**Delivery robot with shelf rack, and its charging dock**

**Who and why**
- Public hospital groups, buying by tender, for their sterile pharmacies.
- Staff push trolleys between clean rooms all day. The robot carries the goods on open shelves; staff load it by hand and choose a station on its screen.
- 200 robots a year, each with a dock.

**Load and size**
- Payload 100 kg: at most 50 kg on any level and 10 kg on the highest.
- Carries two standard 600 x 400 x 320 mm boxes, loaded from an end.
- At most 850 mm long, 550 mm wide and 1,600 mm high.
- Turns on the spot within a 1.0 m circle.
- Empty mass at most 90 kg.

**Driving**
- 1 m/s on level floors; ramps to 1:12; sills to 8 mm.
- Fully laden, stops from 1 m/s within 0.35 m on a level floor, reaction time excluded, even if power fails.
- 4 hours' driving per charge. Charges unaided from a 230 V socket.

**Environment and standards**
- Clean rooms to ISO 14644-1 class 7, wiped daily with alcohol.
- Resistance to the floor below 1 gigaohm.
- People detection to ISO 3691-4.
- Emergency stops within reach at both ends.

**Service**
- One technician changes the battery while the robot stands on its wheels.

**Cost**
- At most €9,000 to make, dock included.
- At most €15,000 for all tooling.

**Our means**
- We are a mid-sized maker of handling equipment with machining, sheet metal, welding, moulding, coating and assembly. Regular suppliers offer castings, forgings, extrusions, springs, rubber, formed plastics, circuit boards and drives.

---

**What the boxes ask of the rack**

The box sets the rack. A 400 mm box must pass between the posts at an end, so I put 26.9 mm tubes 448 mm apart, which leaves 421 mm. With the shelves' edges outside them, the rack is 500 mm wide. A length of 760 mm takes the 600 mm box and a post at each corner.

Shelves at 320, 780 and 1,240 mm give 440 mm between levels, enough for a 320 mm box and the hands that lift it. A fourth level at the same pitch would end at 1,700 mm, over the height limit. The two lower shelves take 50 kg each. The top one takes 10 kg and the console.

Daily alcohol and knocks from boxes decide the rack's material. Coated steel would chip at the edges, so shelves, posts and rails are 304 stainless, welded and passivated. The shelves are only 1.2 mm thick, each with a top-hat stiffener beneath. With 490 N spread over its 690 mm span, the stiffener alone sees 42 N m and about 70 MPa. With all of it at midspan that doubles to 140 MPa, against a yield point of 210.

**Grip, with or without a load**

I expect about 83 kg empty and size for that, so 183 kg gross. At 0.5 m/s² and a rolling coefficient of 0.02 the robot needs 92 + 36 = 128 N, or 4.5 N m at each 140 mm wheel. A 1:12 ramp needs 149 + 36 = 185 N, or 6.5 N m.

Two driven wheels on the middle axis let the robot turn about its own centre, and the rack's corners sweep 890 mm. A steered wheel at one end would move the turning centre and widen that circle. Between the axle's inner end and the battery tray lie only 96 mm, too little for an in-line motor and gearbox. A belt would fit, but it sheds dust. I buy 5.5 inch hub motors, 6.5 N m rated and 16 N m peak, each with a spring-applied 10 N m brake.

Six wheels on a rigid frame would leave the drive wheels hanging at a sill. Drive wheels on springs of their own keep contact, but their force doesn't grow with the load. If they take 40% of a 90 kg robot's weight, 353 N, a grip of 0.6 gives 212 N. That stops 190 kg in 0.45 m, which is too long, and more spring force would take weight off the castors that steady the empty robot.

So I link the wheels. On each side a rocker carries the drive wheel and the front castor, and a lever carries the rear castor; two plates tie their inner ends together. The pivots lie 160 mm from the drive axle and 112 mm from the castors, so the linkage gives the drive wheels 112/272, about 40% of the weight, at any load. An 8 mm sill under a drive wheel turns the rocker 1.7 of its 2.5 degrees.

The linkage alone would let the body fall over once its weight passes a pivot, as in a hard stop with the load at the front end. Two 28 N/mm springs a side, 115 and 80 mm from the pivots, resist with 19 N m per degree for both sides. I estimate that the full load tips it with 16.

The arms are 6061 plate, laser cut and faced to 19 mm. Their pins turn in dry PTFE bushes, so these pivots need no grease in a clean room. Forked pillars, milled from bar, hold these bushes. A dowel and a diamond pin set each fork square on the bottom plate.

**Three plates and a slot**

The base is a stack. A 4 mm steel bottom plate carries the battery and most of the electronics, 147 mm pillars carry the deck, and spacers carry the top plate. Deck and top plate are 5052 aluminium, 5 and 6 mm thick, about 11 kg together. In 4 mm steel they would weigh 24 kg and take my 83 kg to 96, past the limit.

The gap between deck and top plate is the laser scanner's view. Its front spacers stand in the scanner's blind quarter, so it sees 270 degrees. The scan plane lies about 220 mm up, because the scanner sits over the battery, whose top is at 152 mm. Bringing the plane under 200 mm would push the scanner's body into the pack. I keep the pack there, since it must come out forwards between the castors. Lower obstacles are left to a camera, and to two sonars whose outputs stop the robot through the safety relay.

**Covers without moulds**

Moulded skirts would look smooth, but one mould for a 720 x 546 mm shell would use up the tooling money several times over. At 200 a year I cut the two skirts from 1.5 mm steel, roll their corners and powder coat them. The dock's cover is made the same way. Only the lit shoulder under the slot needs a formed shape; it is vacuum-formed polycarbonate over a simple plug. The dock's rubber pad needs a steel-rule die.

The skirts carry no leads. Each slides on two forks under the deck and is held by four M4 screws in its end.

**Power, charge and static**

At 12 V the electronics draw 60 W, or 67 W from the pack. The released brakes take 34 W and level driving about 60 W. That makes 161 W, so 80% of a 38.4 V, 25 Ah pack lasts 4.8 hours. Copper plates in the robot's rear meet sprung contacts in the dock, which holds an 8 A charger.

I also buy the fanless computer, motor driver, safety relay, sensors and 100 mm twin castors. Motor cables have a slack arch for the rocker's stroke. Cables to the top plate pass through two ducts across the slot. Those for the console rise inside the front posts and unplug behind a hatch in the plinth.

The bushes and coatings insulate, so static charge has no sure way down. A bonding wire joins each rocker to the bottom plate, and a third joins that plate to the top plate under the rack. Charge then leaves through motors and dissipative tyres.

**Putting it together**

Most of the electronics go on the bottom plate first. Each side's linkage is built on the bench with its motor and pillars, then set down whole. Deck, light, spacers and top plate follow. The welded rack drops over two angles with leaning lips and takes six M6 screws. The front angle floats 3 mm each way, because a welded plinth varies in length. Battery and skirts come last, so they also come off first.

**Check against the brief**

- Payload: met by calculation with the load near the middle, 50 + 50 kg or less below and 10 kg on top, within 100 kg in all. With all of it at the front end, a hard stop leans the body on its springs; that is to be tested.
- Boxes: met, 421 mm between posts and at least 428 mm high where a cable hangs under the top shelf.
- Size: met, 760 x 546 x 1,429 mm over the stop button, with 4 mm of width left for tolerances.
- Turning circle: met, 890 mm.
- Mass: about 83 kg by estimate, without the second scanner called for below. Whether this and any ballast stay within the remaining 7 kg is to be worked out, and the robot weighed.
- Speed: met without reserve on new tyres, since the 136 rpm that it takes is the motors' rated speed. Tyres worn by 1 mm need 138 rpm; whether the motors hold that on a low pack is to be tested.
- Ramp: to be tested. At 183 kg the slope takes all of the rated 6.5 N m, so there is no reserve for long ramps; at the 190 kg that the mass limit allows it takes 6.7, which the motors can't give for long. Any weight above 183 kg therefore calls for motors of a higher rating. The ramp's foot, where the drive wheels unload, is to be tested too.
- Sill: to be tested. The front castors need about 340 N from standstill, against some 440 N that the tyres can pass on at a grip of 0.6.
- Stopping: to be tested at the final weight. The brakes alone give 286 N, so 0.32 m at 183 kg and 0.33 m at 190 kg, if the tyres grip at 0.6; a floor still wet from wiping is to be tested too.
- Running time: 4.8 hours calculated, to be tested.
- Unaided charging: met in layout; docking is to be tested.
- Particles, wiping and floor resistance: to be tested. Alcohol can craze acrylic, so the two camera windows must change to toughened glass first.
- ISO 3691-4: missed. The scan plane passes over the 200 mm lying test piece, and camera and sonars aren't safety-rated. The scanner must look out below 200 mm, over a flatter pack that still holds 25 Ah; how deck and suspension then make room is to be worked out.
- Emergency stops: met, one on the console, 152 mm in from the front end and 1,429 mm up, and one at the top shelf's rear corner, 70 mm in and 1,279 mm up.
- Battery change: met. Four screws, a skirt, two thumb screws and a plug free the pack, which weighs 9.5 kg.
- Cost and tooling: not costed. Sheet covers, hub motors and the single forming plug serve them, but parts, labour and tools must be priced before release.

Two more weaknesses are mine. Empty, the robot tips under a sideways push of some 130 N at the top shelf (814 N x 0.20 m / 1.24 m), the price of a narrow base. On a 490 mm base, which would hide under the rack, little over 100 N would do it (785 N x 0.17 m / 1.24 m). So the wheels stand 28 mm further out on each side, and the base is 546 mm wide. Whether a leaning person calls for ballast too is to be worked out and tested; the ramp would then need stronger motors. And nothing guards the rack's rear corners, so it reverses only to dock, at 0.1 m/s, and turns slowly. A second safety scanner must watch them from low at the rear, where room for it is still to be found; it adds to the cost.

The model that follows doesn't have this scanner, the front scanner's lower view or the glass camera windows yet. All three hold up its release.

design.py (build123d, millimetres) builds the pieces and their assembly, and ends with product, the parts list, where each made piece names the folder of its shop programs. Its other words: bodies: what moves as one, the first standing still; joins: how the copies of a body hold; joints: a tree, each at 0 in the pose drawn; stops: copies that meet at the end of a range; loops: pins that close a linkage; rolls: how it runs on the floor; springs: their two ends; cables: drawn only; order: each copy with the way it comes from, and how far; show: about six seconds of the product at work; along: threaded on before the wire is fixed; carries: the load of its use; yearly: how many are made in a year; spec: the ratings, loads, sizes and flows of such a product; drives: what moves each axis; tools: tool points with their payload. Part 1 of 4:

FILE: design.py
"""Cleanroom delivery robot: a two-wheel base under a welded stainless shelf rack, with its charging dock.

x runs forward, y to the robot's left, z up; the origin lies on the floor midway between the drive wheels.
"""

import math

from build123d import *


# Sheet that a hand meets
EDGE_BREAK, EDGE_OPEN = 0.2, 30  # the break on its cut edges; shorter ones lie in reliefs and at the ends of flanges, where no hand gets
SQUARE_HOLES = (3, 9.5)  # holes of these sizes take screws, dowels and clinch parts, and keep their edge

# Rack
RACK_L, RACK_W, RACK_R = 760, 500, 26
SHELF_LEVELS = (320, 780, 1240)
SHELF_EDGE = 20
SHELF_T = 1.2
TUBE_D = 26.9  # posts and rails, ISO 1127 tube
TUBE_WALL = 1.2
RAIL_RISES = (140, 298)  # above each of the two lower shelves
COPE, COPE_R = 7.5, 13.5  # how far a rail's ends reach round the posts, and their radius
POST_X, POST_Y = RACK_L / 2 - RACK_R, RACK_W / 2 - RACK_R
POST_FOOT = SHELF_LEVELS[0] - SHELF_EDGE  # the posts pass through the lower shelves
POST_L = SHELF_LEVELS[2] - SHELF_T - POST_FOOT
POST_PORT_D, POST_PORTS = 14, [level - 10.5 for level in SHELF_LEVELS[::2]]  # cable ways of the front posts, behind the shelves' edges
POST_CAP_D = 24.3
STOP_AT = (-310, 180)  # rear stop button, on the top shelf's left corner
GUSSET_T, GUSSET_H, GUSSET_LEG = 1.5, 17.5, 30
RAIL_VENT_D = 4  # lets the weld's heat out of each rail
RAIL_LEVELS = [level + rise for level in SHELF_LEVELS[:2] for rise in RAIL_RISES]
RAIL_L = 2 * (POST_X - TUBE_D / 2 + COPE)
CROSS_W, CROSS_WALL, CROSS_R = 18, 1.5, 2  # square tubes that brace the rack's open ends, behind each shelf's edge
CROSS_L = 2 * (POST_Y - 11)
STIFFENER_L, STIFFENER_W, STIFFENER_H, STIFFENER_BRIM = 2 * POST_X - CROSS_W - 0.2, 64, 16, 15

# Outside of the base
BASE_L, BASE_W, BASE_R = 720, 546, 90
SKIRT_Z, DECK_TOP = 35, 192  # the skirt's lower and upper edge
SKIRT_T = 1.5
SEAM = 1  # between the two skirts
BAND_FOOT, BAND_H, BAND_LEAN = 5, 22, 32  # the lit shoulder: its upright foot, its height, how far it leans in
BAND_T, BAND_GAP = 2, 0.3  # its wall, and the gap under its trimmed rim
TRIM_Z, TOP_Z = 228, 249  # the white ring over the scanner's slot
TRIM_T = 2
PLINTH_INSET, PLINTH_W = 3, 484  # in from the base's ends, and its width, which keeps it inside the shelf's edges
PLINTH_T = 1.5
PLINTH_H = SHELF_LEVELS[0] - SHELF_T - TOP_Z
PLINTH_SEAM, PLINTH_RAMP, PLINTH_RAMP_R = -150, (200, 250), 30  # where its top edge falls to its lower ends
HATCH_Z, HATCH_SIZE, COVER_SIZE, COVER_SCREW = 27, (140, 32), (180, 44), 80  # in its left side, before the rack's connector

# Console
CONSOLE_BACK, CONSOLE_FOOT, CONSOLE_W, CONSOLE_SLOPE = 201, 378, 220, 51
CONSOLE_H, CONSOLE_T, CONSOLE_FLANGE = 150, 1.5, 22
CONSOLE_EDGE_R = 5  # inside the two slanted edges
GRILLE_AT, GRILLE_HOLE, GRILLE_RINGS = (237, 88), 2.8, ((0, 1), (6.3, 6), (12.5, 14))  # rings: radius, holes
SCREEN_OPENING, SCREEN_SIZE, SCREEN_UP = (155, 87), (175, 110, 12), 69  # 7 inch panel, and its way up the slope
WINDOW_OPENING, WINDOW_SIZE, WINDOW_UP = (98, 40), (110, 50, 1.5), 151  # before the console's depth camera
CONSOLE_FEET = [(x, side * 97) for x in (230, 330) for side in (-1, 1)]
CONSOLE_BACK_SCREWS = [(side * 97, z) for side in (-1, 1) for z in (40, 125)]
CONSOLE_PORT, CONSOLE_PORT_D = (290, 72), 18  # cable holes in the top shelf
CONSOLE_STOP, CONSOLE_AERIAL = (228, 70), (228, -70)  # on the console's top
CONSOLE_CAMERA_Z, CAMERA_SLEEVE_L = 121, 35
BUTTON_D, BUTTON_DEEP, BUTTON_SPOTS = 16, 33, [(side * 80, WINDOW_UP) for side in (-1, 1)]  # reset and brake release, on the face
FACE = Plane((CONSOLE_FOOT, 0, 0), x_dir=(0, 1, 0), z_dir=(math.sin(math.radians(CONSOLE_SLOPE)), 0, math.cos(math.radians(CONSOLE_SLOPE))))

# Chassis
PLATE_Z, PLATE_T = 36, 4  # bottom plate
DECK_T, PLATE_INSET, TOP_T = 5, 2.5, 6
BAY_Z, DECK_Z = PLATE_Z + PLATE_T, DECK_TOP - DECK_T  # floor and ceiling of the equipment bay
PILLAR_SIZE, PILLAR_THREADS, PILLAR_SCREW_Y, FORK_H = (30, 60), (14, 20), 20, 80  # its section, the threads in feet and head, and its slot up to the round
DOWEL_D, DOWEL_L, DOWEL_X, DOWEL_PRESS, DOWEL_PLAY, DOWEL_DEEP = 5, 12, 10, 0.02, 0.03, 9  # one in each foot, tight in the pillar and free in the plate
DIAMOND_D, DIAMOND_L, DIAMOND_LAND, DIAMOND_WAIST = 4, 4, 0.8, 2.8  # the head of each pillar's second pin, relieved toward the first, so that their distance may be 0.09 off
DIAMOND_SUNK = 0.2  # its shoulder lies this far inside the pillar, and the plate keeps it from falling out
SPACER_D, FRONT_SPACER = 20, (135, 135)  # the front pair keeps out of the scanner's 270 degrees
PILLAR_L, SPACER_L = DECK_Z - BAY_Z, TOP_Z - TOP_T - DECK_TOP
DUCT_FRONT, DUCT_REAR = 170, -190  # cable ducts across the scanner's slot
DUCT_D, DUCT_SPIGOT, DUCT_BORE, DUCT_HOLE, DUCT_L = 44, 39.5, 35, 40, SPACER_L - 0.2
STRUT_Y, STRUT_W, STRUT_T, STRUT_REACH, STRUT_HOLE = 91, 30, 2, 22, 13.5  # between the ends of bottom plate and deck
STRUT_X = BASE_L / 2 - SKIRT_T
SKIRT_SCREW_Z = (65, 115)  # in the ends
CLIP_X, CLIP_L, CLIP_H, CLIP_REACH, CLIP_SLOT, CLIP_GRIP = 45, 50, 30, 26, 14.5, 15  # forked brackets inside the skirts' sides
BAND_POSTS = [(x, y) for x in (-240, 240) for y in (-120, 120)]  # standoffs under the diffuser
STRIP_INSET, STRIP_W, STRIP_FEED_Y, STRIP_HOLE = 20, 6, 50, 16  # light strip on the deck
ANGLE_T, ANGLE_L, ANGLE_LEG, ANGLE_H, ANGLE_LIP, ANGLE_LEAN = 3, 270, 42, 35, 16, 30  # the rack's seats on the top plate
ANGLE_SCREW_Y, ANGLE_SLOT_Y, ANGLE_SCREW_AT, ANGLE_FLOAT, PLINTH_SCREW_Z = (-110, 0, 110), (-75, 75), 25, 3, 21  # along an angle, and out from its heel
BRACKET_T = 2  # aluminium brackets

# Drive wheels and castors
WHEEL_D, TYRE_W, TRACK = 140, 45, 456  # 5.5 inch hub motors
AXLE_D, AXLE_FLAT, AXLE_REACH, AXLE_FLAT_L = 15, 6, 57, 25  # the flat from the axis, the inner end from the tyre's middle
AXLE_Z = WHEEL_D / 2
CASTOR_X, CASTOR_ROOM = 272, 81  # as far out as they can swing inside the skirt
CASTOR_D, CASTOR_W, CASTOR_TREAD, CASTOR_H, CASTOR_TRAIL = 100, 44, 15, 120, 25
CASTOR_STEM, CASTOR_STEM_L, CASTOR_FLATS, CASTOR_SEAT, CASTOR_RACE, CASTOR_PIN = 12, 40, 19, 6, 8, 10

# Suspension. On each side a rocker carries the drive wheel and the front castor, and a lever that is linked to it the rear castor.
# So all six wheels keep their share of the weight on a sill, and the drive wheels have 40% of it, laden or empty: their tyres slip (2.3 m/s2 at a grip of 0.8)
# before a stop lifts the rear castors (2.8 m/s2 with the highest load). Two springs a side hold the linkage level against each other. They resist pitching
# with 19 N m a degree, where the full load adds 16, so a body that is pushed past its pivots leans on them and doesn't fall to the buffers.
PIVOT_X, LEVER_Y, LEVER_T, LEVER_R = 160, 184, 19, 5  # each arm is faced on both sides to its thickness
ROCK = 2.5  # degrees each way: 12 mm between drive wheel and castors
LEVER_SWING, LINK_SWING = [-2.4, 2.6], [-11.2, 10.6]  # what lever and link turn through meanwhile, from buffer to buffer
PIN_D, PIN_PLAY, END_PLAY, PIVOT_PRESS, PIN_LEAD = 12, 0.04, 0.2, 0.04, (2, 15)  # all pins run 0.03 to 0.1 free in a fitted ISO 3547 bush; the lead-in's length and angle
JOURNAL_D, PIVOT_PIN_L = PIN_D - PIN_PLAY, PILLAR_SIZE[1]
BUSH_BORE, BUSH_OD, BUSH_PRESS, BUSH_L, BUSH_FLANGE, BUSH_T = 12.04, 14, 0.04, 9, 20, 1
CHEEK = LEVER_T / 2 + BUSH_T + END_PLAY  # from a lever's middle to the pillar's legs and the link plates beside it
LINK_EYES, LINK_W, LINK_T = (38, 70), 22, 3  # above the axle
BUFFER_D, BUFFER_H, BUFFER_STUD, BUFFER_X = 20, 10, 10, (-36, -3)  # under the rocker's tail and over the lever's head
SPRING_D, SPRING_WIRE, SPRING_COILS, SPRING_FREE, SPRING_L = 20, 3, 6, 47, 40  # 28 N/mm and 196 N as fitted
SPRING_ARMS = (115, 80)  # from the pivots: one lifts the rocker and one presses the lever down; the longer arm puts 50 N more on the castors
PERCH_T, PERCH_D, PERCH_H, PERCH_THREAD = 2, 13, 6, 8  # a spring seat's flange, its spigot, and the thread under it
CAP_L, CAP_T, CAP_SCREW_X, CAP_THREAD, BED_D = 42, 12, 14, 14, AXLE_D + 0.04  # clamp and bed of the axle
CAP_ACCESS = 16  # in the bottom plate, under each of the clamp's screws, whose heads dip into it at the end of the stroke
SOLE, HEEL, SEAT, SEAT_T, STEM_HOLE = -18, -4, CASTOR_H - AXLE_Z, 20, 12.5  # underside, and faces for cap and castor, above the pivot
TAIL, CROWN = -11, 100  # faces for the buffers
SPINE, BOND_X, BOND_Y = 32, 130, 92  # the edge over the pivot; a bonding wire runs from it to the bottom plate, past the insulating bushes
RACK_BOND_LOW, RACK_BOND_HIGH = (160, 102), (DUCT_FRONT - 40, 12)  # the ends of the rack's bonding wire, on the bottom plate and on the top plate
SPRING_FEET = (BAY_Z + PERCH_T, DECK_Z - PERCH_T - SPRING_L)
ARCH, SADDLE = SPRING_FEET[0] + SPRING_L + PERCH_T - AXLE_Z, SPRING_FEET[1] - PERCH_T - AXLE_Z  # faces for the spring seats
STEM_X = CASTOR_X - PIVOT_X
TIP = STEM_X + 16
CASTOR_ARM = [(-25, SOLE), (29, SOLE), (33, 20), (80, SEAT), (TIP, SEAT), (TIP, SEAT + SEAT_T), (65, SEAT + SEAT_T), (0, SPINE)]  # outlines about the pivot
ROCKER_ARM = [(-60, SPINE), (-130, 52), (-174, 52), (-214, 8), (-214, TAIL), (-190, TAIL), (-183, HEEL), (-136, HEEL), (-131, ARCH), (-98, ARCH)]
LEVER_ARM = [(-62, SADDLE), (-100, SADDLE), (-135, CROWN), (-178, CROWN), (-178, 56), (-135, 56), (-90, 40)]

# Battery and electrics
BATTERY_X, BATTERY_SIZE = 115, (380, 140, 110)  # it slides out forward, between the castors
BATTERY_HANDLE, BATTERY_PLUG_AT, BATTERY_PLUG = (90, 28, 50), (35, 88), (40, 24, 18)  # on its front face: the handle's length, reach and height
TRAY_T, TRAY_LIP, TRAY_PLAY, TRAY_WINDOW = 2, 22, 2.5, (320, 90)  # the play is to each side; the window lightens the plate under the tray
FLARE_L, FLARE_ANGLE = 14, 25  # the tray's mouth
STRAP_X, STRAP_W, STRAP_SCREW_Y, STRAP_PLAY = (-45, 195), 30, 88, 0.5
CUSHION_L, CUSHION_R, CUSHION_SQUEEZE = 80, 10, 3  # half-round sponge under each strap; it holds down a pack that is 1.5 over or under
KEEPER_W, KEEPER_H, KEEPER_FOOT, KEEPER_SCREW = 124, 34, 35, (23, 48)
FOAM_SIZE, FOAM_SQUEEZE = (60, 25, 6), 2
BATTERY_Z, BATTERY_FRONT = BAY_Z + TRAY_T, BATTERY_X + BATTERY_SIZE[0] / 2
KEEPER_X = BATTERY_FRONT + FOAM_SIZE[2] - FOAM_SQUEEZE
STRAP_H = TRAY_T + BATTERY_SIZE[2] + CUSHION_R - CUSHION_SQUEEZE
STACK_X, STACK_SPAN, STACK_W, STACK_H, STACK_FOOT = -165, 124, 130, 42, 17.5  # bridge over the driver, under the computer
STACK_SCREWS, COMPUTER_SCREWS, DRIVER_SCREWS = (146, 100), (75, 75), (72, 140)  # hole spacings
DRIVER_SIZE, COMPUTER_SIZE = (97, 150, 31), (115, 120, 48)
COMPUTER_PORTS = {"console": (-45, 1), "control": (-20, 1), "router": (-47, -1), "supply": (-22, -1), "scanner": (12, -1), "camera": (37, -1)}  # along it, and the side
FUSE_AT, FUSE_SCREW, CONTACTOR_AT, CONTACTOR_SCREW = (135, 235), 30, (60, 98), 26
RELAY_AT, RELAY_SIZE, DIN_SCREW = (65, -100), (100, 22.5, 91), 18
DIN_W, DIN_H, DIN_L = 35, 7.5, 48  # top-hat rail TS 35 x 7.5 to EN 60715
BOARD_T, BOARD_R, BOARD_STANDOFF, BOARD_MARGIN = 1.6, 3, 12, 5
POWER_AT, POWER_SIZE = (-297, 0), (96, 136)
POWER_PLUGS = {"battery": (36, 44), "switch": (-20, 12), "socket": (-33, 50), "plates": (-33, 30), "computer": (41, -50),
               "scanner": (41, -12), "control": (41, -28), "relay": (26, -11), "driver": (40, 8)}
CONTROL_SIZE = (130, 90)  # on the yaw axis
CONTROL_PLUGS = {"front left drop": (56, 28), "front left sonar": (56, 14), "battery": (56, 0), "front right sonar": (56, -14), "front right drop": (56, -28),
                 "rear left drop": (-56, 28), "rear left sonar": (-56, 14), "receiver": (-56, 0), "rear right sonar": (-56, -14), "rear right drop": (-56, -28),
                 "light": (-38, 38), "computer": (4, 38), "console": (22, 38), "supply": (-40, -37), "router": (-4, -38), "driver": (20, -38), "relay": (38, -38)}
ROUTER_AT, ROUTER_SIZE, ROUTER_SCREW = (0, -120), (100, 70, 25), 42
LOOM_X, LOOM_Y, LOOM_D, LOOM_SCREW = -118, 110, 7, 12  # the clamps of the motor cables
CONNECTOR_Y, CONNECTOR_SIZE, CONNECTOR_SCREW = 160, (50, 56, 30), 35  # the rack unplugs here

# Sensors and fittings behind the skirts; all are fixed to the chassis, so that no lead ties a skirt to it
SCANNER_X, SCANNER_Z, SCANNER_W, SCANNER_BODY_H, SCANNER_HEAD_D, SCANNER_H = 285, 160, 60, 45, 50, 80
SCANNER_SCREWS = [(-22, 0), (22, -20), (22, 20)]
MOUNT_L, MOUNT_W, MOUNT_BRIM, MOUNT_SCREWS = 74, 76, 22, (50, 102)
CAMERA_SIZE, CAMERA_SCREW, CAMERA_X, CAMERA_Z = (25, 90, 25), 22.5, 330, 171.5
PANE_OPENING, PANE_SIZE = (98, 22), (110, 29)  # the front skirt's window
SONAR_Z, SONAR_D, SONAR_DEEP, SONAR_HOLE = 166, 18, 22, 25
DROP_AT, DROP_SIZE, DROP_SCREW, DROP_EYE, LENS_HOLE = (338, 168), (22, 22, 16), 16, 4, 14  # under the deck's corners
DROP_TILT, DROP_SPLAY = 25, 10  # each meets the floor 470 ahead of its castor and 50 outside it
RECEIVER_X, RECEIVER_SIZE, RECEIVER_SCREW, BEACON_Z = -340, (24, 30, 18), 21, 177  # it finds the dock's beacon
PANEL_AT, PANEL_SIZE, PANEL_T, PANEL_FOOT, PANEL_SCREWS, PANEL_OPENING = (-135, 266), (100, 85), 2, 26, (18, 35), (92, 40)  # in the left side, clear of the dock
SWITCH_PITCH, SWITCH_Z, SWITCH_D, SOCKET_D = 56, 100, 23, 22  # main switch and charge socket
CHARGE_Z, CONTACT_SIZE, CONTACT_PITCH, CONTACT_STUDS = 115, (80, 15, 2), 40, 56
CHARGE_FLANGE, CHARGE_BOSS, CHARGE_R, CHARGE_SCREWS = (2 * STRUT_Y + STRUT_W, 66, 8), (94, 62, 4), 5, (2 * STRUT_Y, 44)
HEAD_HOLE = 10  # clears the head or the clinch nut of an M4 screw
BLOCK_X = STRUT_T - STRUT_X
CONTACT_X = BLOCK_X - CHARGE_BOSS[2] - CONTACT_SIZE[2]  # where robot and dock touch
STOP_HOLE = 22.3  # IEC 60947-5-1 panel hole

# Dock
DOCK_X, DOCK_DEEP, DOCK_W, DOCK_H, DOCK_R = -372, 106, 316, 280, 70
DOCK_T, DOCK_BACK_T, DOCK_FLANGE, DOCK_GAP = 1.5, 2, 24, 1.5  # with the gap under its cover
DOCK_SCREWS = [(side * 144, z) for side in (-1, 1) for z in (125, 185)]
FOOT_D, FOOT_H, DOCK_FEET = 20, 3, [(x, side * 135) for x in (-85, -20) for side in (-1, 1)]
WALL_PADS = [(side * y, z) for y, z in ((135, 40), (80, 255)) for side in (-1, 1)]
KEYHOLES, KEYHOLE_D, KEYHOLE_W, KEYHOLE_L = [(side * 115, 226) for side in (-1, 1)], 11, 5.5, 14  # for two 5 mm screws in the wall
VENT_AT, VENT_SLOTS, VENT_PITCH, VENT_W, VENT_L = (-71, 67), 7, 4.2, 1.8, 25
PAD_SIZE, PAD_R, PAD_Z = (296, 176, 5), 20, 118
LAMP_Z, LAMP_SIZE, LAMP_LEAD_Y, LAMP_HOLE = 222, (280, 16, 4), 60, 8  # the lit bar above the pad
COLLECTOR_FLANGE, COLLECTOR_BODY, COLLECTOR_SCREW = (110, 76, 4), (60, 60, 30), 45
PAD_OPENING = (COLLECTOR_FLANGE[0] + 2, COLLECTOR_FLANGE[1] + 2, 5)  # with its corner radius
BRUSH_SIZE, BRUSH_FOOT = (32, 10, 8), (38, 14, 2)  # with its depth in the holder; the foot keeps it there
CHARGER_SIZE, CHARGER_Z, CHARGER_SCREWS = (200, 110, 55), 85, (150, 60)
DETECTOR_SIZE, DETECTOR_AT, DETECTOR_SCREW = (80, 50, 25), (40, 215), 28
LEAD_AT, LEAD_BUSH_D, PLUG_Z, PLUG_LEAD = (-93, -25), 12, 415, 14  # the mains lead, and its plug on the wall
EARTH_BACK, EARTH_FRONT = (-95, 205), (-70, 190)  # earth studs; the pad hides the front one

# Fasteners, by thread size
CLEAR = {3: 3.4, 4: 4.5, 5: 5.5, 6: 6.6, 8: 9}
SLACK = {3: 4.2, 4: 5.5, 5: 6.5, 6: 7.5}  # where the mating holes lie across bends or welds
TAP_DRILL = {3: 2.5, 4: 3.3, 5: 4.2, 6: 5, 8: 6.8}
PITCH = {3: 0.5, 4: 0.7, 5: 0.8, 6: 1, 8: 1.25}
BUTTON_HEAD = {3: (5.7, 1.65, 2), 4: (7.6, 2.2, 2.5), 5: (9.5, 2.75, 3), 6: (10.5, 3.3, 4), 8: (14, 4.4, 5)}  # ISO 7380: across, high, key
CAP_HEAD = {3: (5.5, 2.5), 6: (10, 5), 8: (13, 6)}  # ISO 4762: across, key
SHOULDER_D, SHOULDER_L, SHOULDER_HEAD, SHOULDER_THREAD, SHOULDER_SLOT = 8, 3.1, (13, 3.1), 9, 8.3  # DIN 923 M6 x 3, and the slot that slides on it
NUT = {4: (7, 3.2), 12: (18, 10.8)}  # across flats, high
LOCK_NUT_H = {4: 5, 12: 14.4}  # ISO 10511
CLINCH = {3: (4.2, 6.3, 1.5), 4: (5.4, 7.9, 2), 5: (6.4, 8.7, 2), 6: (8.7, 11, 4), 8: (10.5, 12.7, 5.5)}  # hole, body, high
STANDOFF_D = {3: 4.2, 4: 7.1}

ON = (Align.CENTER, Align.CENTER, Align.MIN)
UNDER = (Align.CENTER, Align.CENTER, Align.MAX)
UP, DOWN, FORE, AFT, LEFT, RIGHT = (0, 0, 1), (0, 0, -1), (1, 0, 0), (-1, 0, 0), (0, 1, 0), (0, -1, 0)


def grid(a, b, x=0, y=0):
    """The four corners of a rectangle a by b about (x, y)."""
    return [(x + i * a / 2, y + j * b / 2) for i in (-1, 1) for j in (-1, 1)]


def pair(at, half):
    """Two spots, half to each side of at along y."""
    return [(at[0], at[1] + side * half) for side in (-1, 1)]


def spots(places, points):
    """Where the points of a piece fall in plan, for each of its places."""
    return [tuple((place * Pos(*point)).position)[:2] for place in places for point in points]


ENDS = [Rot(0, 0, 0), Rot(0, 0, 180)]  # front and rear, or left and right
FLIP, ACROSS = Rot(180, 0, 0), Rot(0, 0, 90)
QUARTERS = [(end, side) for side in (1, -1) for end in (1, -1)]  # front left, rear left, front right, rear right
CASTOR_SPOTS = [(end * CASTOR_X, side * LEVER_Y) for end, side in QUARTERS]
PILLARS = [Pos(end * PIVOT_X, side * LEVER_Y, BAY_Z) for end, side in QUARTERS]
PILLAR_HOLES, DOWEL_HOLES = pair((0, 0), PILLAR_SCREW_Y), [(side * DOWEL_X, side * PILLAR_SCREW_Y) for side in (-1, 1)]
PILLAR_SPOTS, DOWEL_SPOTS, DIAMOND_SPOTS = spots(PILLARS, PILLAR_HOLES), spots(PILLARS, DOWEL_HOLES[:1]), spots(PILLARS, DOWEL_HOLES[1:])
DECK_SCREW_SPOTS, SPACER_NUT_SPOTS = spots(PILLARS[::2], PILLAR_HOLES), pair((FRONT_SPACER[0], 0), FRONT_SPACER[1])
SPACER_SPOTS = SPACER_NUT_SPOTS + spots(PILLARS[1::2], PILLAR_HOLES)  # all lie in the scanner's blind quarter
LOW_BUFFERS, HIGH_BUFFERS = ([(x, side * LEVER_Y) for side in (1, -1)] for x in BUFFER_X)
SPRING_SPOTS = [(end * (PIVOT_X - SPRING_ARMS[end < 0]), side * LEVER_Y) for end, side in QUARTERS]
MOUNT_SPOTS = grid(*MOUNT_SCREWS, SCANNER_X)
STRUTS = [end * Pos(STRUT_X, side * STRUT_Y, BAY_Z) for end in ENDS for side in (-1, 1)]
CLIPS = [end * Pos(CLIP_X, side * (BASE_W / 2 - SKIRT_T), DECK_Z - SHOULDER_L) * Rot(0, 0, 90 * side) for end in ENDS for side in (-1, 1)]
ANGLES = [end * Pos(BASE_L / 2 - PLINTH_INSET - PLINTH_T, 0, TOP_Z) for end in ENDS]
DROPS = [end * Pos(DROP_AT[0], side * DROP_AT[1], DECK_Z) * Rot(0, 0, side * DROP_SPLAY) * FLIP for end in ENDS for side in (-1, 1)]
FUSE, CONTACTOR, PANEL = (Pos(*at, BAY_Z) * ACROSS for at in (FUSE_AT, CONTACTOR_AT, PANEL_AT))
CONNECTOR = Pos(0, CONNECTOR_Y, TOP_Z) * ACROSS
STRUT_SPOTS = spots(STRUTS, [(-STRUT_HOLE, 0)])
CLIP_SPOTS = grid(2 * (CLIP_X - CLIP_GRIP), BASE_W - 2 * (SKIRT_T + CLIP_SLOT))
SLIDE_SPOTS = spots(ANGLES[:1], [(-ANGLE_SCREW_AT, y) for y in ANGLE_SLOT_Y])
ANGLE_SPOTS = spots(ANGLES[1:], [(-ANGLE_SCREW_AT, y) for y in ANGLE_SCREW_Y])
CAP_SPOTS = grid(2 * CAP_SCREW_X, 2 * LEVER_Y)
STRAP_SPOTS = [spot for x in STRAP_X for spot in pair((x, 0), STRAP_SCREW_Y)]
KEEPER_SPOTS = pair((KEEPER_X + KEEPER_SCREW[0], 0), KEEPER_SCREW[1])
LOOM_SPOTS = pair((LOOM_X, 0), LOOM_Y - LOOM_SCREW)
BOND_SPOTS = pair((BOND_X, 0), BOND_Y) + [RACK_BOND_LOW]
PANEL_HOLES = pair((-PANEL_SCREWS[0], 0), PANEL_SCREWS[1])
EYE_SPOTS = spots(DROPS, pair((0, 0), DROP_SCREW)) + pair((RECEIVER_X, 0), RECEIVER_SCREW)
GEAR_SPOTS = spots([FUSE], pair((0, 0), FUSE_SCREW)) + spots([CONTACTOR], pair((0, 0), CONTACTOR_SCREW))
TOP_GEAR_SPOTS = pair(ROUTER_AT, ROUTER_SCREW) + spots([CONNECTOR], pair((0, 0), CONNECTOR_SCREW))
POWER_HOLES, CONTROL_HOLES = (grid(l - 2 * BOARD_MARGIN, w - 2 * BOARD_MARGIN) for l, w in (POWER_SIZE, CONTROL_SIZE))
POWER_SPOTS = spots([Pos(*POWER_AT)], POWER_HOLES)
COVER_SPOTS = [(side * COVER_SCREW, HATCH_Z) for side in (-1, 1)]
CHARGER_SPOTS = grid(*CHARGER_SCREWS, 0, CHARGER_Z) + [(DETECTOR_AT[0] + side * DETECTOR_SCREW, DETECTOR_AT[1]) for side in (-1, 1)]
DUCT_SPOTS = [(DUCT_FRONT, 0), (DUCT_REAR, 0)]
STRIP_FEED = (-BASE_L / 2 + STRIP_INSET + STRIP_W / 2, STRIP_FEED_Y)
PLATE_TAPS = {4: grid(*STACK_SCREWS, STACK_X) + grid(*DRIVER_SCREWS, STACK_X) + GEAR_SPOTS + LOOM_SPOTS + pair(RELAY_AT, DIN_SCREW) + spots([PANEL], PANEL_HOLES) + SPRING_SPOTS[::2] + BOND_SPOTS,
              5: STRAP_SPOTS + KEEPER_SPOTS, 6: LOW_BUFFERS}
DECK_TAPS, TOP_TAPS = {3: EYE_SPOTS, 4: MOUNT_SPOTS + SPRING_SPOTS[1::2], 6: CLIP_SPOTS + HIGH_BUFFERS}, {4: TOP_GEAR_SPOTS + [RACK_BOND_HIGH], 6: ANGLE_SPOTS + SLIDE_SPOTS}


def folded(points, t, r):
    """The section of a bent sheet t thick: its middle line runs through the points, and its bends have the inner radius r."""
    with BuildSketch() as section:
        with BuildLine():
            FilletPolyline(*points, radius=r + t / 2)
        trace(line_width=t)
    return section.sketch


def deburred(blank, t, shortest=EDGE_OPEN, closed=()):
    """A sheet t thick with the edges of its outline and its openings broken on both sides, but for those that lie in a closed seam."""
    with BuildPart() as sheet:
        add(blank)
        holes = [wire for face in sheet.faces() for wire in face.inner_wires()]
        openings = [edge for wire in holes if not SQUARE_HOLES[0] < wire.length / math.pi < SQUARE_HOLES[1] for edge in wire.edges()]
        inner = [edge.center() for edge in (*closed, *(edge for wire in holes for edge in wire.edges()))]
        rims = [face for face in sheet.faces() if 2 * face.area < t * face.outer_wire().length]
        outline = [edge for rim in rims for edge in rim.edges() if edge.length > shortest and edge.center() not in inner]
        chamfer(outline + openings, EDGE_BREAK)
    return sheet.part


def hat(span, high, brim, t):
    """A top-hat section that stands on its brims: span between the middles of its legs, high over all."""
    half = [(span / 2, high - t / 2), (span / 2, t / 2), (span / 2 + brim, t / 2)]
    return folded([(-x, y) for x, y in half[::-1]] + half, t, t)


def circles(*groups):
    """A sketch of round holes; each group is a diameter and its spots."""
    with BuildSketch() as holes:
        for d, where in groups:
            with Locations(*where):
                Circle(d / 2)
    return holes.sketch


def plan(inset):
    """The base's outline, drawn in by inset."""
    with BuildSketch() as outline:
        RectangleRounded(BASE_L - 2 * inset, BASE_W - 2 * inset, BASE_R - inset)
    return outline.sketch


def hoop(inset, t, seam=0, wide=BASE_W):
    """A strip bent round the base's outline, or round a narrower one; the gap on its left side is really a ground weld"""
    x, y = BASE_L / 2 - inset - t / 2, wide / 2 - inset - t / 2
    return folded([(seam + 0.15, y), (x, y), (x, -y), (-x, -y), (-x, y), (seam - 0.15, y)], t, BASE_R - inset - t)


def blind_thread(d, deep):
    """Half the section of a tapped hole that goes down from the origin, with its chamfer, core hole and drill point."""
    core, floor = TAP_DRILL[d] / 2, deep + 4 * PITCH[d]
    with BuildSketch() as section:
        Polygon((0, 0), (0, -floor - 0.6 * core), (core, -floor), (core, -deep), (d / 2, -deep), (d / 2, -0.3), (d / 2 + 0.3, 0), align=None)
    return section.sketch


def blind_bore(d, deep):
    """Half the section of a reamed hole that goes down from the origin, with its chamfer, drilled end and drill point."""
    core, floor = round(d - 0.4, 1) / 2, deep + 1
    with BuildSketch() as section:
        Polygon((0, 0), (0, -floor - 0.6 * core), (core, -floor), (core, -deep), (d / 2, -deep), (d / 2, -0.3), (d / 2 + 0.3, 0), align=None)
    return section.sketch


# ---------------------------------------------------------------- Rack

def shelf_with(holes):
    """A shelf with its top on z = 0: four turned-down edges, and round corners that the corner strips close."""
    t, bend = SHELF_T, 2 * SHELF_T
    with BuildPart() as shelf:
        with BuildSketch():
            RectangleRounded(RACK_L, RACK_W, RACK_R)
            for l, w, way in ((POST_X, RACK_W, 0), (POST_Y, RACK_L, 90)):  # a relief at each end of each bend
                with PolarLocations(w / 2, 2, way + 90):
                    Rectangle(2 * (bend + t), 2 * (l + t), mode=Mode.SUBTRACT)
            Rectangle(RACK_L - 2 * bend, 2 * POST_Y)
            Rectangle(2 * POST_X, RACK_W - 2 * bend)
        extrude(amount=-t)
        for plane, across, along in ((Plane.YZ, RACK_W, POST_X), (Plane.XZ, RACK_L, POST_Y)):
            half = across / 2 - t / 2
            extrude(plane * folded([(-half, -SHELF_EDGE), (-half, -t / 2), (half, -t / 2), (half, -SHELF_EDGE)], t, t), amount=along, both=True)
        extrude(holes, amount=-t, mode=Mode.SUBTRACT)
    return shelf.part


def shelf_as_cut():
    return shelf_with(circles((TUBE_D + 0.4, grid(2 * POST_X, 2 * POST_Y))))


def make_shelf():
    return deburred(shelf_as_cut(), SHELF_T)


def top_shelf_as_cut():
    return shelf_with(circles((SLACK[5], CONSOLE_FEET), (CONSOLE_PORT_D, pair((CONSOLE_PORT[0], 0), CONSOLE_PORT[1])), (STOP_HOLE, [STOP_AT])))


def make_top_shelf():
    return deburred(top_shelf_as_cut(), SHELF_T)


def make_shelf_corner():
    with BuildPart() as corner:
        with BuildSketch(Plane.XZ):
            with Locations((RACK_R, -SHELF_T)):
                Rectangle(SHELF_T, SHELF_EDGE - SHELF_T, align=Align.MAX)
        revolve(axis=Axis.Z, revolution_arc=90)
    return corner.part


def make_stiffener():
    with BuildPart() as stiffener:
        extrude(Plane.YZ * hat(STIFFENER_W, STIFFENER_H, STIFFENER_BRIM, SHELF_T), amount=STIFFENER_L / 2, both=True)
    return stiffener.part


VENTS = [(RAIL_VENT_D, z) for z in RAIL_LEVELS]
PORTS = [(POST_PORT_D, z) for z in POST_PORTS]


def post_with(holes):
    """holes: diameters and heights above the floor, through the wall that faces the rails."""
    with BuildPart() as post:
        with BuildSketch():
            Circle(TUBE_D / 2)
            Circle(TUBE_D / 2 - TUBE_WALL, mode=Mode.SUBTRACT)
        extrude(amount=POST_L)
        extrude(Plane.YZ * circles(*[(d, [(0, z - POST_FOOT)]) for d, z in holes]), amount=-TUBE_D, mode=Mode.SUBTRACT)
    return post.part


def make_front_post():
    return post_with(VENTS + PORTS)


def make_rear_post():
    return post_with(VENTS)


def make_post_cap():
    with BuildPart() as cap:
        Cylinder(POST_CAP_D / 2, SHELF_T, align=ON)
    return cap.part


def make_post_gusset():
    """A small angle from a post's foot to the lowest shelf's long edge, which hands the post's load on to the plinth; z is the post's axis"""
    t, edge = GUSSET_T, RACK_R - SHELF_T - GUSSET_T / 2
    with BuildPart() as gusset:
        extrude(folded([(-t / 2, TUBE_D / 2), (-t / 2, edge), (-GUSSET_LEG, edge)], t, t), amount=GUSSET_H / 2, both=True)
    return gusset.part


def make_cross_tube():
    with BuildPart() as tube:
        with BuildSketch(Plane.YZ):
            RectangleRounded(CROSS_W, CROSS_W, CROSS_R)
            RectangleRounded(CROSS_W - 2 * CROSS_WALL, CROSS_W - 2 * CROSS_WALL, CROSS_R - CROSS_WALL, mode=Mode.SUBTRACT)
        extrude(amount=CROSS_L / 2, both=True)
        with Locations((-POST_Y, 0), (POST_Y, 0)):
            Hole(COPE_R)  # coped to the posts
    return tube.part


def make_rail():
    with BuildPart() as rail:
        with BuildSketch(Plane.YZ):
            Circle(TUBE_D / 2)
            Circle(TUBE_D / 2 - TUBE_WALL, mode=Mode.SUBTRACT)
        extrude(amount=RAIL_L / 2, both=True)
        with Locations((-POST_X, 0), (POST_X, 0)):
            Hole(COPE_R)  # coped to the posts
    return rail.part


def make_plinth():
    (top, foot), low = PLINTH_RAMP, PLINTH_H - CROSS_W
    with BuildPart() as plinth:
        extrude(hoop(PLINTH_INSET, PLINTH_T, PLINTH_SEAM, PLINTH_W + 2 * PLINTH_INSET), amount=PLINTH_H)
        extrude(Plane.YZ * circles((SLACK[6], [(y, PLINTH_SCREW_Z) for y in ANGLE_SCREW_Y])), amount=BASE_L, both=True, mode=Mode.SUBTRACT)
        with BuildSketch(Plane.XZ) as ends:  # its ends carry the cross tubes, and cables pass over its corners
            Polygon((top, PLINTH_H), (foot, low), (BASE_L, low), (BASE_L, PLINTH_H), align=None)
            fillet(ends.vertices().sort_by(Axis.X)[1], PLINTH_RAMP_R)
            mirror(about=Plane.YZ)
        extrude(amount=BASE_W, both=True, mode=Mode.SUBTRACT)
        with BuildSketch(Plane.XZ):  # the hatch
            with Locations((0, HATCH_Z)):
                RectangleRounded(*HATCH_SIZE, 12)
            add(circles((CLINCH[4][0], COVER_SPOTS)))
        extrude(amount=-BASE_W, mode=Mode.SUBTRACT)
    return plinth.part


def make_hatch_cover():
    with BuildPart() as cover:
        with BuildSketch():
            RectangleRounded(*COVER_SIZE, 5)
            with GridLocations(2 * COVER_SCREW, 0, 2, 1):
                Circle(CLEAR[4] / 2, mode=Mode.SUBTRACT)
        extrude(amount=PLINTH_T)
    return cover.part


def make_rack_angle():
    """Its lip leans in and guides the plinth down. The rear one is screwed fast through its holes; the front one slides in its slots
    under shoulder screws, so that the plinth's screws draw it to whatever length the welded plinth has."""
    t, lip = ANGLE_T, Vector(0, ANGLE_LIP).rotate(Axis.Z, ANGLE_LEAN)
    with BuildPart() as angle:
        extrude(Plane.XZ * folded([(-ANGLE_LEG, t / 2), (-t / 2, t / 2), (-t / 2, ANGLE_H), (lip.X - t / 2, ANGLE_H + lip.Y)], t, t), amount=ANGLE_L / 2, both=True)
        with BuildSketch():
            with Locations(*[(-ANGLE_SCREW_AT, y) for y in ANGLE_SLOT_Y]):
                SlotCenterToCenter(2 * ANGLE_FLOAT, SHOULDER_SLOT)
            add(circles((CLEAR[6], [(-ANGLE_SCREW_AT, y) for y in ANGLE_SCREW_Y])))
        extrude(amount=t, mode=Mode.SUBTRACT)
        extrude(Plane.YZ * circles((CLINCH[6][0], [(y, PLINTH_SCREW_Z) for y in ANGLE_SCREW_Y])), amount=-t, mode=Mode.SUBTRACT)
    return angle.part


# ---------------------------------------------------------------- Console

def on_slope(up, inward=0):
    """x and z of the point that lies up the console's face and inward of it."""
    point = FACE.from_local_coords((0, up, -inward))
    return point.X, point.Z


def console_hood_as_cut():
    """Face, top and sides in one sheet, with flanges for the shelf and the back."""
    t, edge, half, sin, tan = CONSOLE_T, CONSOLE_EDGE_R + CONSOLE_T, CONSOLE_W / 2, FACE.y_dir.Z, math.tan(math.radians(CONSOLE_SLOPE))
    start, end = (2 * t + edge * FACE.z_dir.Z) / sin, CONSOLE_H / sin - 2 * t  # of the slanted edges
    ridge, back = on_slope((CONSOLE_H - t / 2 + t / 2 * FACE.z_dir.Z) / sin, t / 2), CONSOLE_BACK + t
    with BuildPart() as hood:
        extrude(Plane.XZ * folded([on_slope(t / tan + 0.2, t / 2), ridge, (CONSOLE_BACK, ridge[1])], t, t), amount=half - edge, both=True)
        with Locations((CONSOLE_BACK, 0, CONSOLE_H)):  # the top widens to the sides
            Box(ridge[0] - CONSOLE_BACK - 5, CONSOLE_W - 2 * t - 0.4, t, align=(Align.MIN, Align.CENTER, Align.MAX))
        for side in (-1, 1):
            with BuildSketch(Plane(FACE.from_local_coords((side * (half - edge), start, -edge)), x_dir=(0, side, 0), z_dir=FACE.y_dir * -side)):
                Circle(edge)
                Circle(CONSOLE_EDGE_R, mode=Mode.SUBTRACT)
                Rectangle(edge, edge, align=Align.MIN, mode=Mode.INTERSECT)
            extrude(amount=end - start, dir=FACE.y_dir)
            top = on_slope(end, edge)
            with BuildSketch(Plane.XZ.offset(-side * (half - t / 2))):
                Polygon((back + 2 * t, 2 * t), on_slope(start, edge), top, (top[0] - 4, CONSOLE_H), (back + 2 * t, CONSOLE_H), align=None)
            extrude(amount=t / 2, both=True)
            lip, wall = side * (half - CONSOLE_FLANGE), side * (half - t / 2)
            extrude(Plane.YZ.offset(back + 8) * folded([(lip, t / 2), (wall, t / 2), (wall, 10)], t, t), amount=140, dir=FORE)
            extrude(Plane.XY.offset(8) * folded([(back + t / 2, lip), (back + t / 2, wall), (back + 10, wall)], t, t), amount=CONSOLE_H - 12, dir=UP)
        with BuildSketch(FACE):
            for size, up in ((SCREEN_OPENING, SCREEN_UP), (WINDOW_OPENING, WINDOW_UP)):
                with Locations((0, up)):
                    RectangleRounded(*size, 3)
            add(circles((BUTTON_D + 0.2, BUTTON_SPOTS)))
        extrude(amount=-t, mode=Mode.SUBTRACT)
        with BuildSketch(Plane.XZ.offset(half)):  # speaker grille
            with Locations(GRILLE_AT):
                for radius, count in GRILLE_RINGS:
                    with PolarLocations(radius, count):
                        Circle(GRILLE_HOLE / 2)
        extrude(amount=-t, mode=Mode.SUBTRACT)
        extrude(Plane.XY.offset(CONSOLE_H) * circles((STOP_HOLE, [CONSOLE_STOP]), (6.5, [CONSOLE_AERIAL])), amount=-t, mode=Mode.SUBTRACT)
        extrude(circles((CLINCH[5][0], CONSOLE_FEET)), amount=t, mode=Mode.SUBTRACT)
        extrude(Plane.YZ.offset(back) * circles((CLINCH[3][0], CONSOLE_BACK_SCREWS)), amount=t, mode=Mode.SUBTRACT)
    return hood.part


def make_console_hood():
    hood = console_hood_as_cut()
    under_top = hood.edges().filter_by(Axis.X).filter_by_position(Axis.Z, CONSOLE_H - 2 * CONSOLE_T, CONSOLE_H - CONSOLE_T / 2)
    return deburred(hood, CONSOLE_T, closed=under_top)


def console_back_as_cut():
    with BuildPart() as back:
        with BuildSketch(Plane.YZ):
            with Locations((0, (CONSOLE_H - CONSOLE_T) / 2)):
                RectangleRounded(CONSOLE_W - 2 * CONSOLE_T, CONSOLE_H - CONSOLE_T - 0.8, 1.5)
            add(circles((SLACK[3], CONSOLE_BACK_SCREWS), (CLEAR[3], [(side * CAMERA_SCREW, CONSOLE_CAMERA_Z) for side in (-1, 1)])), mode=Mode.SUBTRACT)
        extrude(amount=CONSOLE_T)
    return back.part


def make_console_back():
    return deburred(console_back_as_cut(), CONSOLE_T)


def pane(length, width):
    with BuildPart() as window:
        with BuildSketch():
            RectangleRounded(length, width, 4)
        extrude(amount=-WINDOW_SIZE[2])
    return window.part


def make_window():
    return pane(*WINDOW_SIZE[:2])


def make_skirt_window():
    return pane(*PANE_SIZE)


# ---------------------------------------------------------------- Covers

def skirt_with(openings, side_opening=None):
    """Half of the skirt, from the seam round the end at +x, with openings in that end and one in the side at -y."""
    x, y = (BASE_L - SKIRT_T) / 2, (BASE_W - SKIRT_T) / 2
    run, splay = x - DROP_AT[0], math.radians(DROP_SPLAY)
    drop_y, drop_z = DROP_AT[1] + run * math.tan(splay), DECK_Z - DROP_EYE - run / math.cos(splay) * math.tan(math.radians(DROP_TILT))
    holes = circles((SONAR_HOLE, [(side * STRUT_Y, SONAR_Z) for side in (-1, 1)]), (LENS_HOLE, [(side * drop_y, drop_z) for side in (-1, 1)]),
                    (SLACK[4], [(side * STRUT_Y, z) for side in (-1, 1) for z in SKIRT_SCREW_Z]))
    with BuildPart() as skirt:
        extrude(Plane.XY.offset(SKIRT_Z) * folded([(SEAM / 2, -y), (x, -y), (x, y), (SEAM / 2, y)], SKIRT_T, BASE_R - SKIRT_T), amount=DECK_TOP - SKIRT_Z, dir=UP)
        for sketch in (openings, holes):
            extrude(Plane.YZ * sketch, amount=BASE_L, mode=Mode.SUBTRACT)
        if side_opening:
            extrude(Plane.XZ * side_opening, amount=BASE_W, mode=Mode.SUBTRACT)
    return skirt.part


def front_skirt_as_cut():
    with BuildSketch() as window:
        with Locations((0, CAMERA_Z)):
            RectangleRounded(*PANE_OPENING, 3)
    return skirt_with(window.sketch)


def make_front_skirt():
    return deburred(front_skirt_as_cut(), SKIRT_T)


def rear_skirt_as_cut():
    with BuildSketch() as openings:
        with Locations((0, CHARGE_Z)):
            RectangleRounded(CHARGE_BOSS[0] + 2, CHARGE_BOSS[1] + 2, CHARGE_R + 1)
        add(circles((HEAD_HOLE, grid(*CHARGE_SCREWS, 0, CHARGE_Z)), (LENS_HOLE, [(0, BEACON_Z)])))
    with BuildSketch() as before_panel:
        with Locations((-PANEL_AT[0], SWITCH_Z)):
            RectangleRounded(*PANEL_OPENING, 10)
    return skirt_with(openings.sketch, before_panel.sketch)


def make_rear_skirt():
    return deburred(rear_skirt_as_cut(), SKIRT_T)


def make_skirt_bracket():
    """Its fork slides over a shoulder screw under the deck; with a fork at each end it serves both sides."""
    t, mouth = SKIRT_T, SHOULDER_SLOT / 2 + 2.5
    with BuildPart() as bracket:
        extrude(Plane.XZ * folded([(-CLIP_REACH, t / 2), (-t / 2, t / 2), (-t / 2, -CLIP_H)], t, t), amount=CLIP_L / 2, both=True)
        with BuildSketch():
            with Locations((-CLIP_SLOT, 0)):
                with PolarLocations(CLIP_L / 2, 2, 90):
                    SlotCenterToCenter(CLIP_L - 2 * CLIP_GRIP + 6, SHOULDER_SLOT)
                    Polygon((0, -mouth), (0, mouth), (-2 * mouth, 0), align=None)  # lead-in
        extrude(amount=t, mode=Mode.SUBTRACT)
    return bracket.part

def band_body(wall, below=0):
    """The lit shoulder as a solid, less wall all over; it reaches below its rim for the forming tool."""
    draft, slope = math.radians(5), math.atan2(BAND_H - BAND_FOOT, BAND_LEAN)
    knee = BAND_FOOT - wall * math.tan((math.pi / 2 - slope) / 2)
    rows = [(-below, wall - below * math.tan(draft)), (knee, wall + knee * math.tan(draft)), (BAND_H - wall, BAND_LEAN + wall * math.tan(slope / 2))]
    with BuildPart() as body:
        loft([Plane.XY.offset(z) * plan(inset) for z, inset in rows], ruled=True)
        fillet([edge for level in body.edges().group_by(Axis.Z) for edge in level if edge.bounding_box().min.Z > 1], 6 - wall)
    return body.part


BAND_HOLES = [(SPACER_D + 3, SPACER_SPOTS), (DUCT_D + 3, DUCT_SPOTS), (SCANNER_HEAD_D + 6, [(SCANNER_X, 0)]), (5, BAND_POSTS)]


def make_light_diffuser():
    with BuildPart() as diffuser:
        add(band_body(0, -BAND_GAP))
        add(band_body(BAND_T, 1), mode=Mode.SUBTRACT)
        extrude(circles(*BAND_HOLES), amount=BAND_H + 1, mode=Mode.SUBTRACT)
    return diffuser.part


def trim_ring_as_cut():
    with BuildPart() as ring:
        extrude(hoop(0, TRIM_T), amount=TOP_Z - TRIM_Z)
    return ring.part


def make_trim_ring():
    return deburred(trim_ring_as_cut(), TRIM_T)


# ---------------------------------------------------------------- Chassis

def bottom_plate_as_cut():
    with BuildPart() as plate:
        with BuildSketch():
            add(plan(PLATE_INSET))
            for x, y in CASTOR_SPOTS:  # room for each castor to swing
                with Locations((x, y)):
                    Circle(CASTOR_ROOM, mode=Mode.SUBTRACT)
                    with Locations((math.copysign(50, x), math.copysign(50, y))):
                        Rectangle(200, 190, mode=Mode.SUBTRACT)
            with Locations(*pair((0, 0), TRACK / 2 + 18.5)):  # open to the side, where the motors slide out
                RectangleRounded(WHEEL_D + 6, 100, 6, mode=Mode.SUBTRACT)
            with Locations((BATTERY_X, 0)):
                RectangleRounded(*TRAY_WINDOW, 20, mode=Mode.SUBTRACT)
        extrude(amount=PLATE_T)
        holes = circles((CLEAR[8], PILLAR_SPOTS), (DOWEL_D + DOWEL_PLAY, DOWEL_SPOTS), (DIAMOND_D + DOWEL_PLAY, DIAMOND_SPOTS),
                        (SLACK[4], STRUT_SPOTS), (STANDOFF_D[3], POWER_SPOTS), (CAP_ACCESS, CAP_SPOTS), *PLATE_TAPS.items())
        extrude(holes, amount=PLATE_T, mode=Mode.SUBTRACT)
    return plate.part


def make_bottom_plate():
    return deburred(bottom_plate_as_cut(), PLATE_T, shortest=2 * PLATE_T)


def make_deck():
    with BuildPart() as deck:
        with BuildSketch():
            add(plan(PLATE_INSET))
            with Locations((SCANNER_X, 0)):
                RectangleRounded(SCANNER_W + 6, SCANNER_W + 6, 6, mode=Mode.SUBTRACT)
        extrude(amount=DECK_T)
        holes = circles((CLEAR[8], PILLAR_SPOTS), (CLINCH[8][0], SPACER_NUT_SPOTS), (SLACK[4], STRUT_SPOTS), (STANDOFF_D[4], BAND_POSTS), (DUCT_HOLE, DUCT_SPOTS),
                        (STRIP_HOLE, [STRIP_FEED]), *DECK_TAPS.items())
        extrude(holes, amount=DECK_T, mode=Mode.SUBTRACT)
    return deck.part


def make_top_plate():
    with BuildPart() as plate:
        extrude(plan(TRIM_T + 0.05), amount=TOP_T)
        holes = circles((CLEAR[8], SPACER_SPOTS), (STANDOFF_D[3], CONTROL_HOLES), (DUCT_HOLE, DUCT_SPOTS), *TOP_TAPS.items())
        extrude(holes, amount=TOP_T, mode=Mode.SUBTRACT)
    return plate.part


def make_pillar():
    """A fork that stands astride an arm and bears its pivot. Both seats are reamed in line, and a dowel and a diamond pin set it square on the bottom plate."""
    with BuildPart() as pillar:
        Box(*PILLAR_SIZE, PILLAR_L, align=ON)
        with BuildSketch(Plane.YZ):
            SlotCenterToCenter(2 * FORK_H, 2 * CHEEK, rotation=90)
        extrude(amount=PILLAR_SIZE[0], both=True, mode=Mode.SUBTRACT)
        extrude(Plane.XZ * circles((BUSH_OD, [(0, AXLE_Z - BAY_Z)])), amount=PILLAR_SIZE[1], both=True, mode=Mode.SUBTRACT)  # H7, for the bushes
        chamfer([edge for edge in pillar.edges().filter_by(GeomType.CIRCLE) if edge.is_closed], 0.4)
        for end, where, section in ((FLIP, PILLAR_HOLES, blind_thread(8, PILLAR_THREADS[0])), (Pos(0, 0, PILLAR_L), PILLAR_HOLES, blind_thread(8, PILLAR_THREADS[1])),
                                    (FLIP, DOWEL_HOLES, blind_bore(DOWEL_D - DOWEL_PRESS, DOWEL_DEEP))):
            for x, y in where:
                revolve(Pos(x, y) * end * (Plane.XZ * section), Axis((x, y, 0), UP), mode=Mode.SUBTRACT)
    return pillar.part


def make_spacer():
    with BuildPart() as spacer:
        Cylinder(SPACER_D / 2, SPACER_L, align=ON)
        chamfer(spacer.edges().filter_by(GeomType.CIRCLE), 0.5)
        Hole(CLEAR[8] / 2)
    return spacer.part


def make_cable_duct():
    """Its spigots line the holes of deck and top plate, and its shoulders are caught between the two."""
    with BuildPart() as duct:
        with Locations((0, 0, -DECK_T)):
            Cylinder(DUCT_SPIGOT / 2, DECK_T + SPACER_L + TOP_T, align=ON)
        chamfer(duct.edges().filter_by(GeomType.CIRCLE), 0.5)
        Cylinder(DUCT_D / 2, DUCT_L, align=ON)
        Hole(DUCT_BORE / 2)
    return duct.part


def make_end_strut():
    """Ties bottom plate and deck together, and carries a sonar, the skirt's nuts and the charging block; x = 0 is the skirt's inside."""
    t, top = STRUT_T, PILLAR_L - STRUT_T / 2
    holes = ((SONAR_D + 0.4, [SONAR_Z]), (CLINCH[4][0], SKIRT_SCREW_Z), (CLEAR[4], [CHARGE_Z + side * CHARGE_SCREWS[1] / 2 for side in (-1, 1)]))
    with BuildPart() as strut:
        extrude(Plane.XZ * folded([(-STRUT_REACH, t / 2), (-t / 2, t / 2), (-t / 2, top), (-STRUT_REACH, top)], t, t), amount=STRUT_W / 2, both=True)
        with Locations((-STRUT_HOLE, 0)):
            Hole(CLINCH[4][0] / 2)
        extrude(Plane.YZ * circles(*[(d, [(0, z - BAY_Z) for z in levels]) for d, levels in holes]), amount=-t, mode=Mode.SUBTRACT)
    return strut.part


def make_switch_panel():
    """Stands behind the rear skirt's side opening; x = 0 is its face."""
    t, (wide, high), z = PANEL_T, PANEL_SIZE, SWITCH_Z - BAY_Z
    with BuildPart() as panel:
        extrude(Plane.XZ * folded([(-PANEL_FOOT, t / 2), (-t / 2, t / 2), (-t / 2, high)], t, t), amount=wide / 2, both=True)
        extrude(circles((CLEAR[4], PANEL_HOLES)), amount=t, mode=Mode.SUBTRACT)
        extrude(Plane.YZ * circles((SWITCH_D, [(-SWITCH_PITCH / 2, z)]), (SOCKET_D + 0.4, [(SWITCH_PITCH / 2, z)])), amount=-t, mode=Mode.SUBTRACT)
    return panel.part


def make_battery_tray():
    """The channel that the battery slides in, with a flared mouth, and a stop at its rear end."""
    t, x, y = TRAY_T, (BATTERY_SIZE[0] + TRAY_T) / 2, (BATTERY_SIZE[1] + TRAY_T) / 2 + TRAY_PLAY
    flare = Vector(FLARE_L, 0).rotate(Axis.Z, FLARE_ANGLE)
    with BuildPart() as tray:
        extrude(Plane.YZ * folded([(-y, TRAY_LIP), (-y, t / 2), (y, t / 2), (y, TRAY_LIP)], t, t), amount=x - 7, both=True)
        extrude(Plane.XZ * folded([(-x, TRAY_LIP), (-x, t / 2), (0, t / 2)], t, t), amount=y - 12, both=True)
        for side in (-1, 1):
            extrude(Plane.XY.offset(3 * t) * folded([(x - 20, side * y), (x, side * y), (x + flare.X, side * (y + flare.Y))], t, t), amount=TRAY_LIP - 3 * t, dir=UP)
    return tray.part


def make_battery_strap():
    """Bridges the tray well clear of the battery; its cushion presses the battery down."""
    span = BATTERY_SIZE[1] + 2 * (TRAY_PLAY + STRAP_PLAY) + 3 * TRAY_T
    with BuildPart() as strap:
        extrude(Plane.YZ * hat(span, STRAP_H + TRAY_T, STRAP_SCREW_Y + 9 - span / 2, TRAY_T), amount=STRAP_W / 2, both=True)
        with Locations(*pair((0, 0), STRAP_SCREW_Y)):
            Hole(SLACK[5] / 2)
    return strap.part


def make_battery_keeper():
    """Its foam presses the battery against the tray's stop; two thumb screws hold it."""
    t = TRAY_T
    with BuildPart() as keeper:
        extrude(Plane.XZ * folded([(t / 2, KEEPER_H), (t / 2, t / 2), (KEEPER_FOOT, t / 2)], t, t), amount=KEEPER_W / 2, both=True)
        with Locations(*pair((KEEPER_SCREW[0], 0), KEEPER_SCREW[1])):
            Hole(CLEAR[5] / 2)
    return keeper.part


def make_electronics_bracket():
    with BuildPart() as bracket:
        extrude(Plane.XZ * hat(STACK_SPAN, STACK_H, STACK_FOOT, BRACKET_T), amount=STACK_W / 2, both=True)
        with Locations(*grid(*STACK_SCREWS), *grid(*COMPUTER_SCREWS)):  # the computer takes VESA 75
            Hole(CLEAR[4] / 2)
    return bracket.part


def make_sensor_mount():
    """A cradle for the scanner that hangs from the deck at z = 0, with a tab for the camera."""
    t, floor, nose = BRACKET_T, SCANNER_Z - DECK_Z, CAMERA_X - SCANNER_X
    with BuildPart() as mount:
        extrude(Rot(180, 0, 0) * (Plane.YZ * hat(MOUNT_W, t - floor, MOUNT_BRIM, t)), amount=MOUNT_L / 2 - 2, both=True)
        tab = folded([(0, floor - t / 2), (nose - t / 2, floor - t / 2), (nose - t / 2, CAMERA_Z - DECK_Z + 10)], t, t)
        extrude(Plane.XZ * tab, amount=CAMERA_SCREW + 8, both=True)
        extrude(circles((CLEAR[4], grid(*MOUNT_SCREWS)), (CLEAR[3], SCANNER_SCREWS)), amount=floor - t, mode=Mode.SUBTRACT)
        extrude(Plane.YZ * circles((CLEAR[3], [(side * CAMERA_SCREW, CAMERA_Z - DECK_Z) for side in (-1, 1)])), amount=nose, mode=Mode.SUBTRACT)
    return mount.part


def make_charging_block():
    """The insulator across the rear struts: z = 0 lies on their inside, and the boss looks out through the skirt."""
    with BuildPart() as block:
        for (l, w, t), way in ((CHARGE_FLANGE, -1), (CHARGE_BOSS, 1)):
            with BuildSketch():
                RectangleRounded(l, w, CHARGE_R)
            extrude(amount=way * t)
        holes = circles((4, grid(*CHARGE_SCREWS)), (CLEAR[4], grid(CONTACT_STUDS, CONTACT_PITCH)), (HEAD_HOLE, [(-STRUT_Y, 0), (STRUT_Y, 0)]))
        extrude(holes, amount=CHARGE_FLANGE[2], both=True, mode=Mode.SUBTRACT)
    return block.part


def make_charging_plate():
    with BuildPart() as plate:
        with BuildSketch():
            RectangleRounded(*CONTACT_SIZE[:2], 4)
            with GridLocations(CONTACT_STUDS, 0, 2, 1):
                Circle(2, mode=Mode.SUBTRACT)  # for flush clinch studs
        extrude(amount=-CONTACT_SIZE[2])
    return plate.part


def board(size, holes):
    with BuildPart() as bare:
        with BuildSketch():
            RectangleRounded(*size, BOARD_R)
            with Locations(*holes):
                Circle(1.6, mode=Mode.SUBTRACT)
        extrude(amount=BOARD_T)
    return bare.part


def make_power_board():
    return board(POWER_SIZE, POWER_HOLES)


def make_control_board():
    return board(CONTROL_SIZE, CONTROL_HOLES)


# ---------------------------------------------------------------- Suspension

def lever_outline(inner_arm):
    """About the pivot: x runs toward the castor, and y up."""
    with BuildSketch() as outline:
        Polygon(*CASTOR_ARM, *inner_arm, align=None)
        fillet(outline.vertices(), LEVER_R)
    return outline.sketch


def lever_with(inner_arm, eye, perch):
    """perch: the place of its spring seat, whose y points out of the arm."""
    with BuildPart() as lever:
        extrude(lever_outline(inner_arm), amount=LEVER_T / 2, both=True)
        Hole((JOURNAL_D - PIVOT_PRESS) / 2)
        with Locations((-PIVOT_X, eye)):
            Hole(BUSH_OD / 2)  # H7, for the link's bushes
        chamfer([edge for edge in lever.edges().filter_by(GeomType.CIRCLE) if edge.is_closed], 0.4)
        extrude(Plane.XZ.offset(-SEAT) * circles((STEM_HOLE, [(STEM_X, 0)])), amount=-SEAT_T, mode=Mode.SUBTRACT)
        revolve(perch * blind_thread(4, PERCH_THREAD), Axis(perch.position, LEFT), mode=Mode.SUBTRACT)
    return lever.part
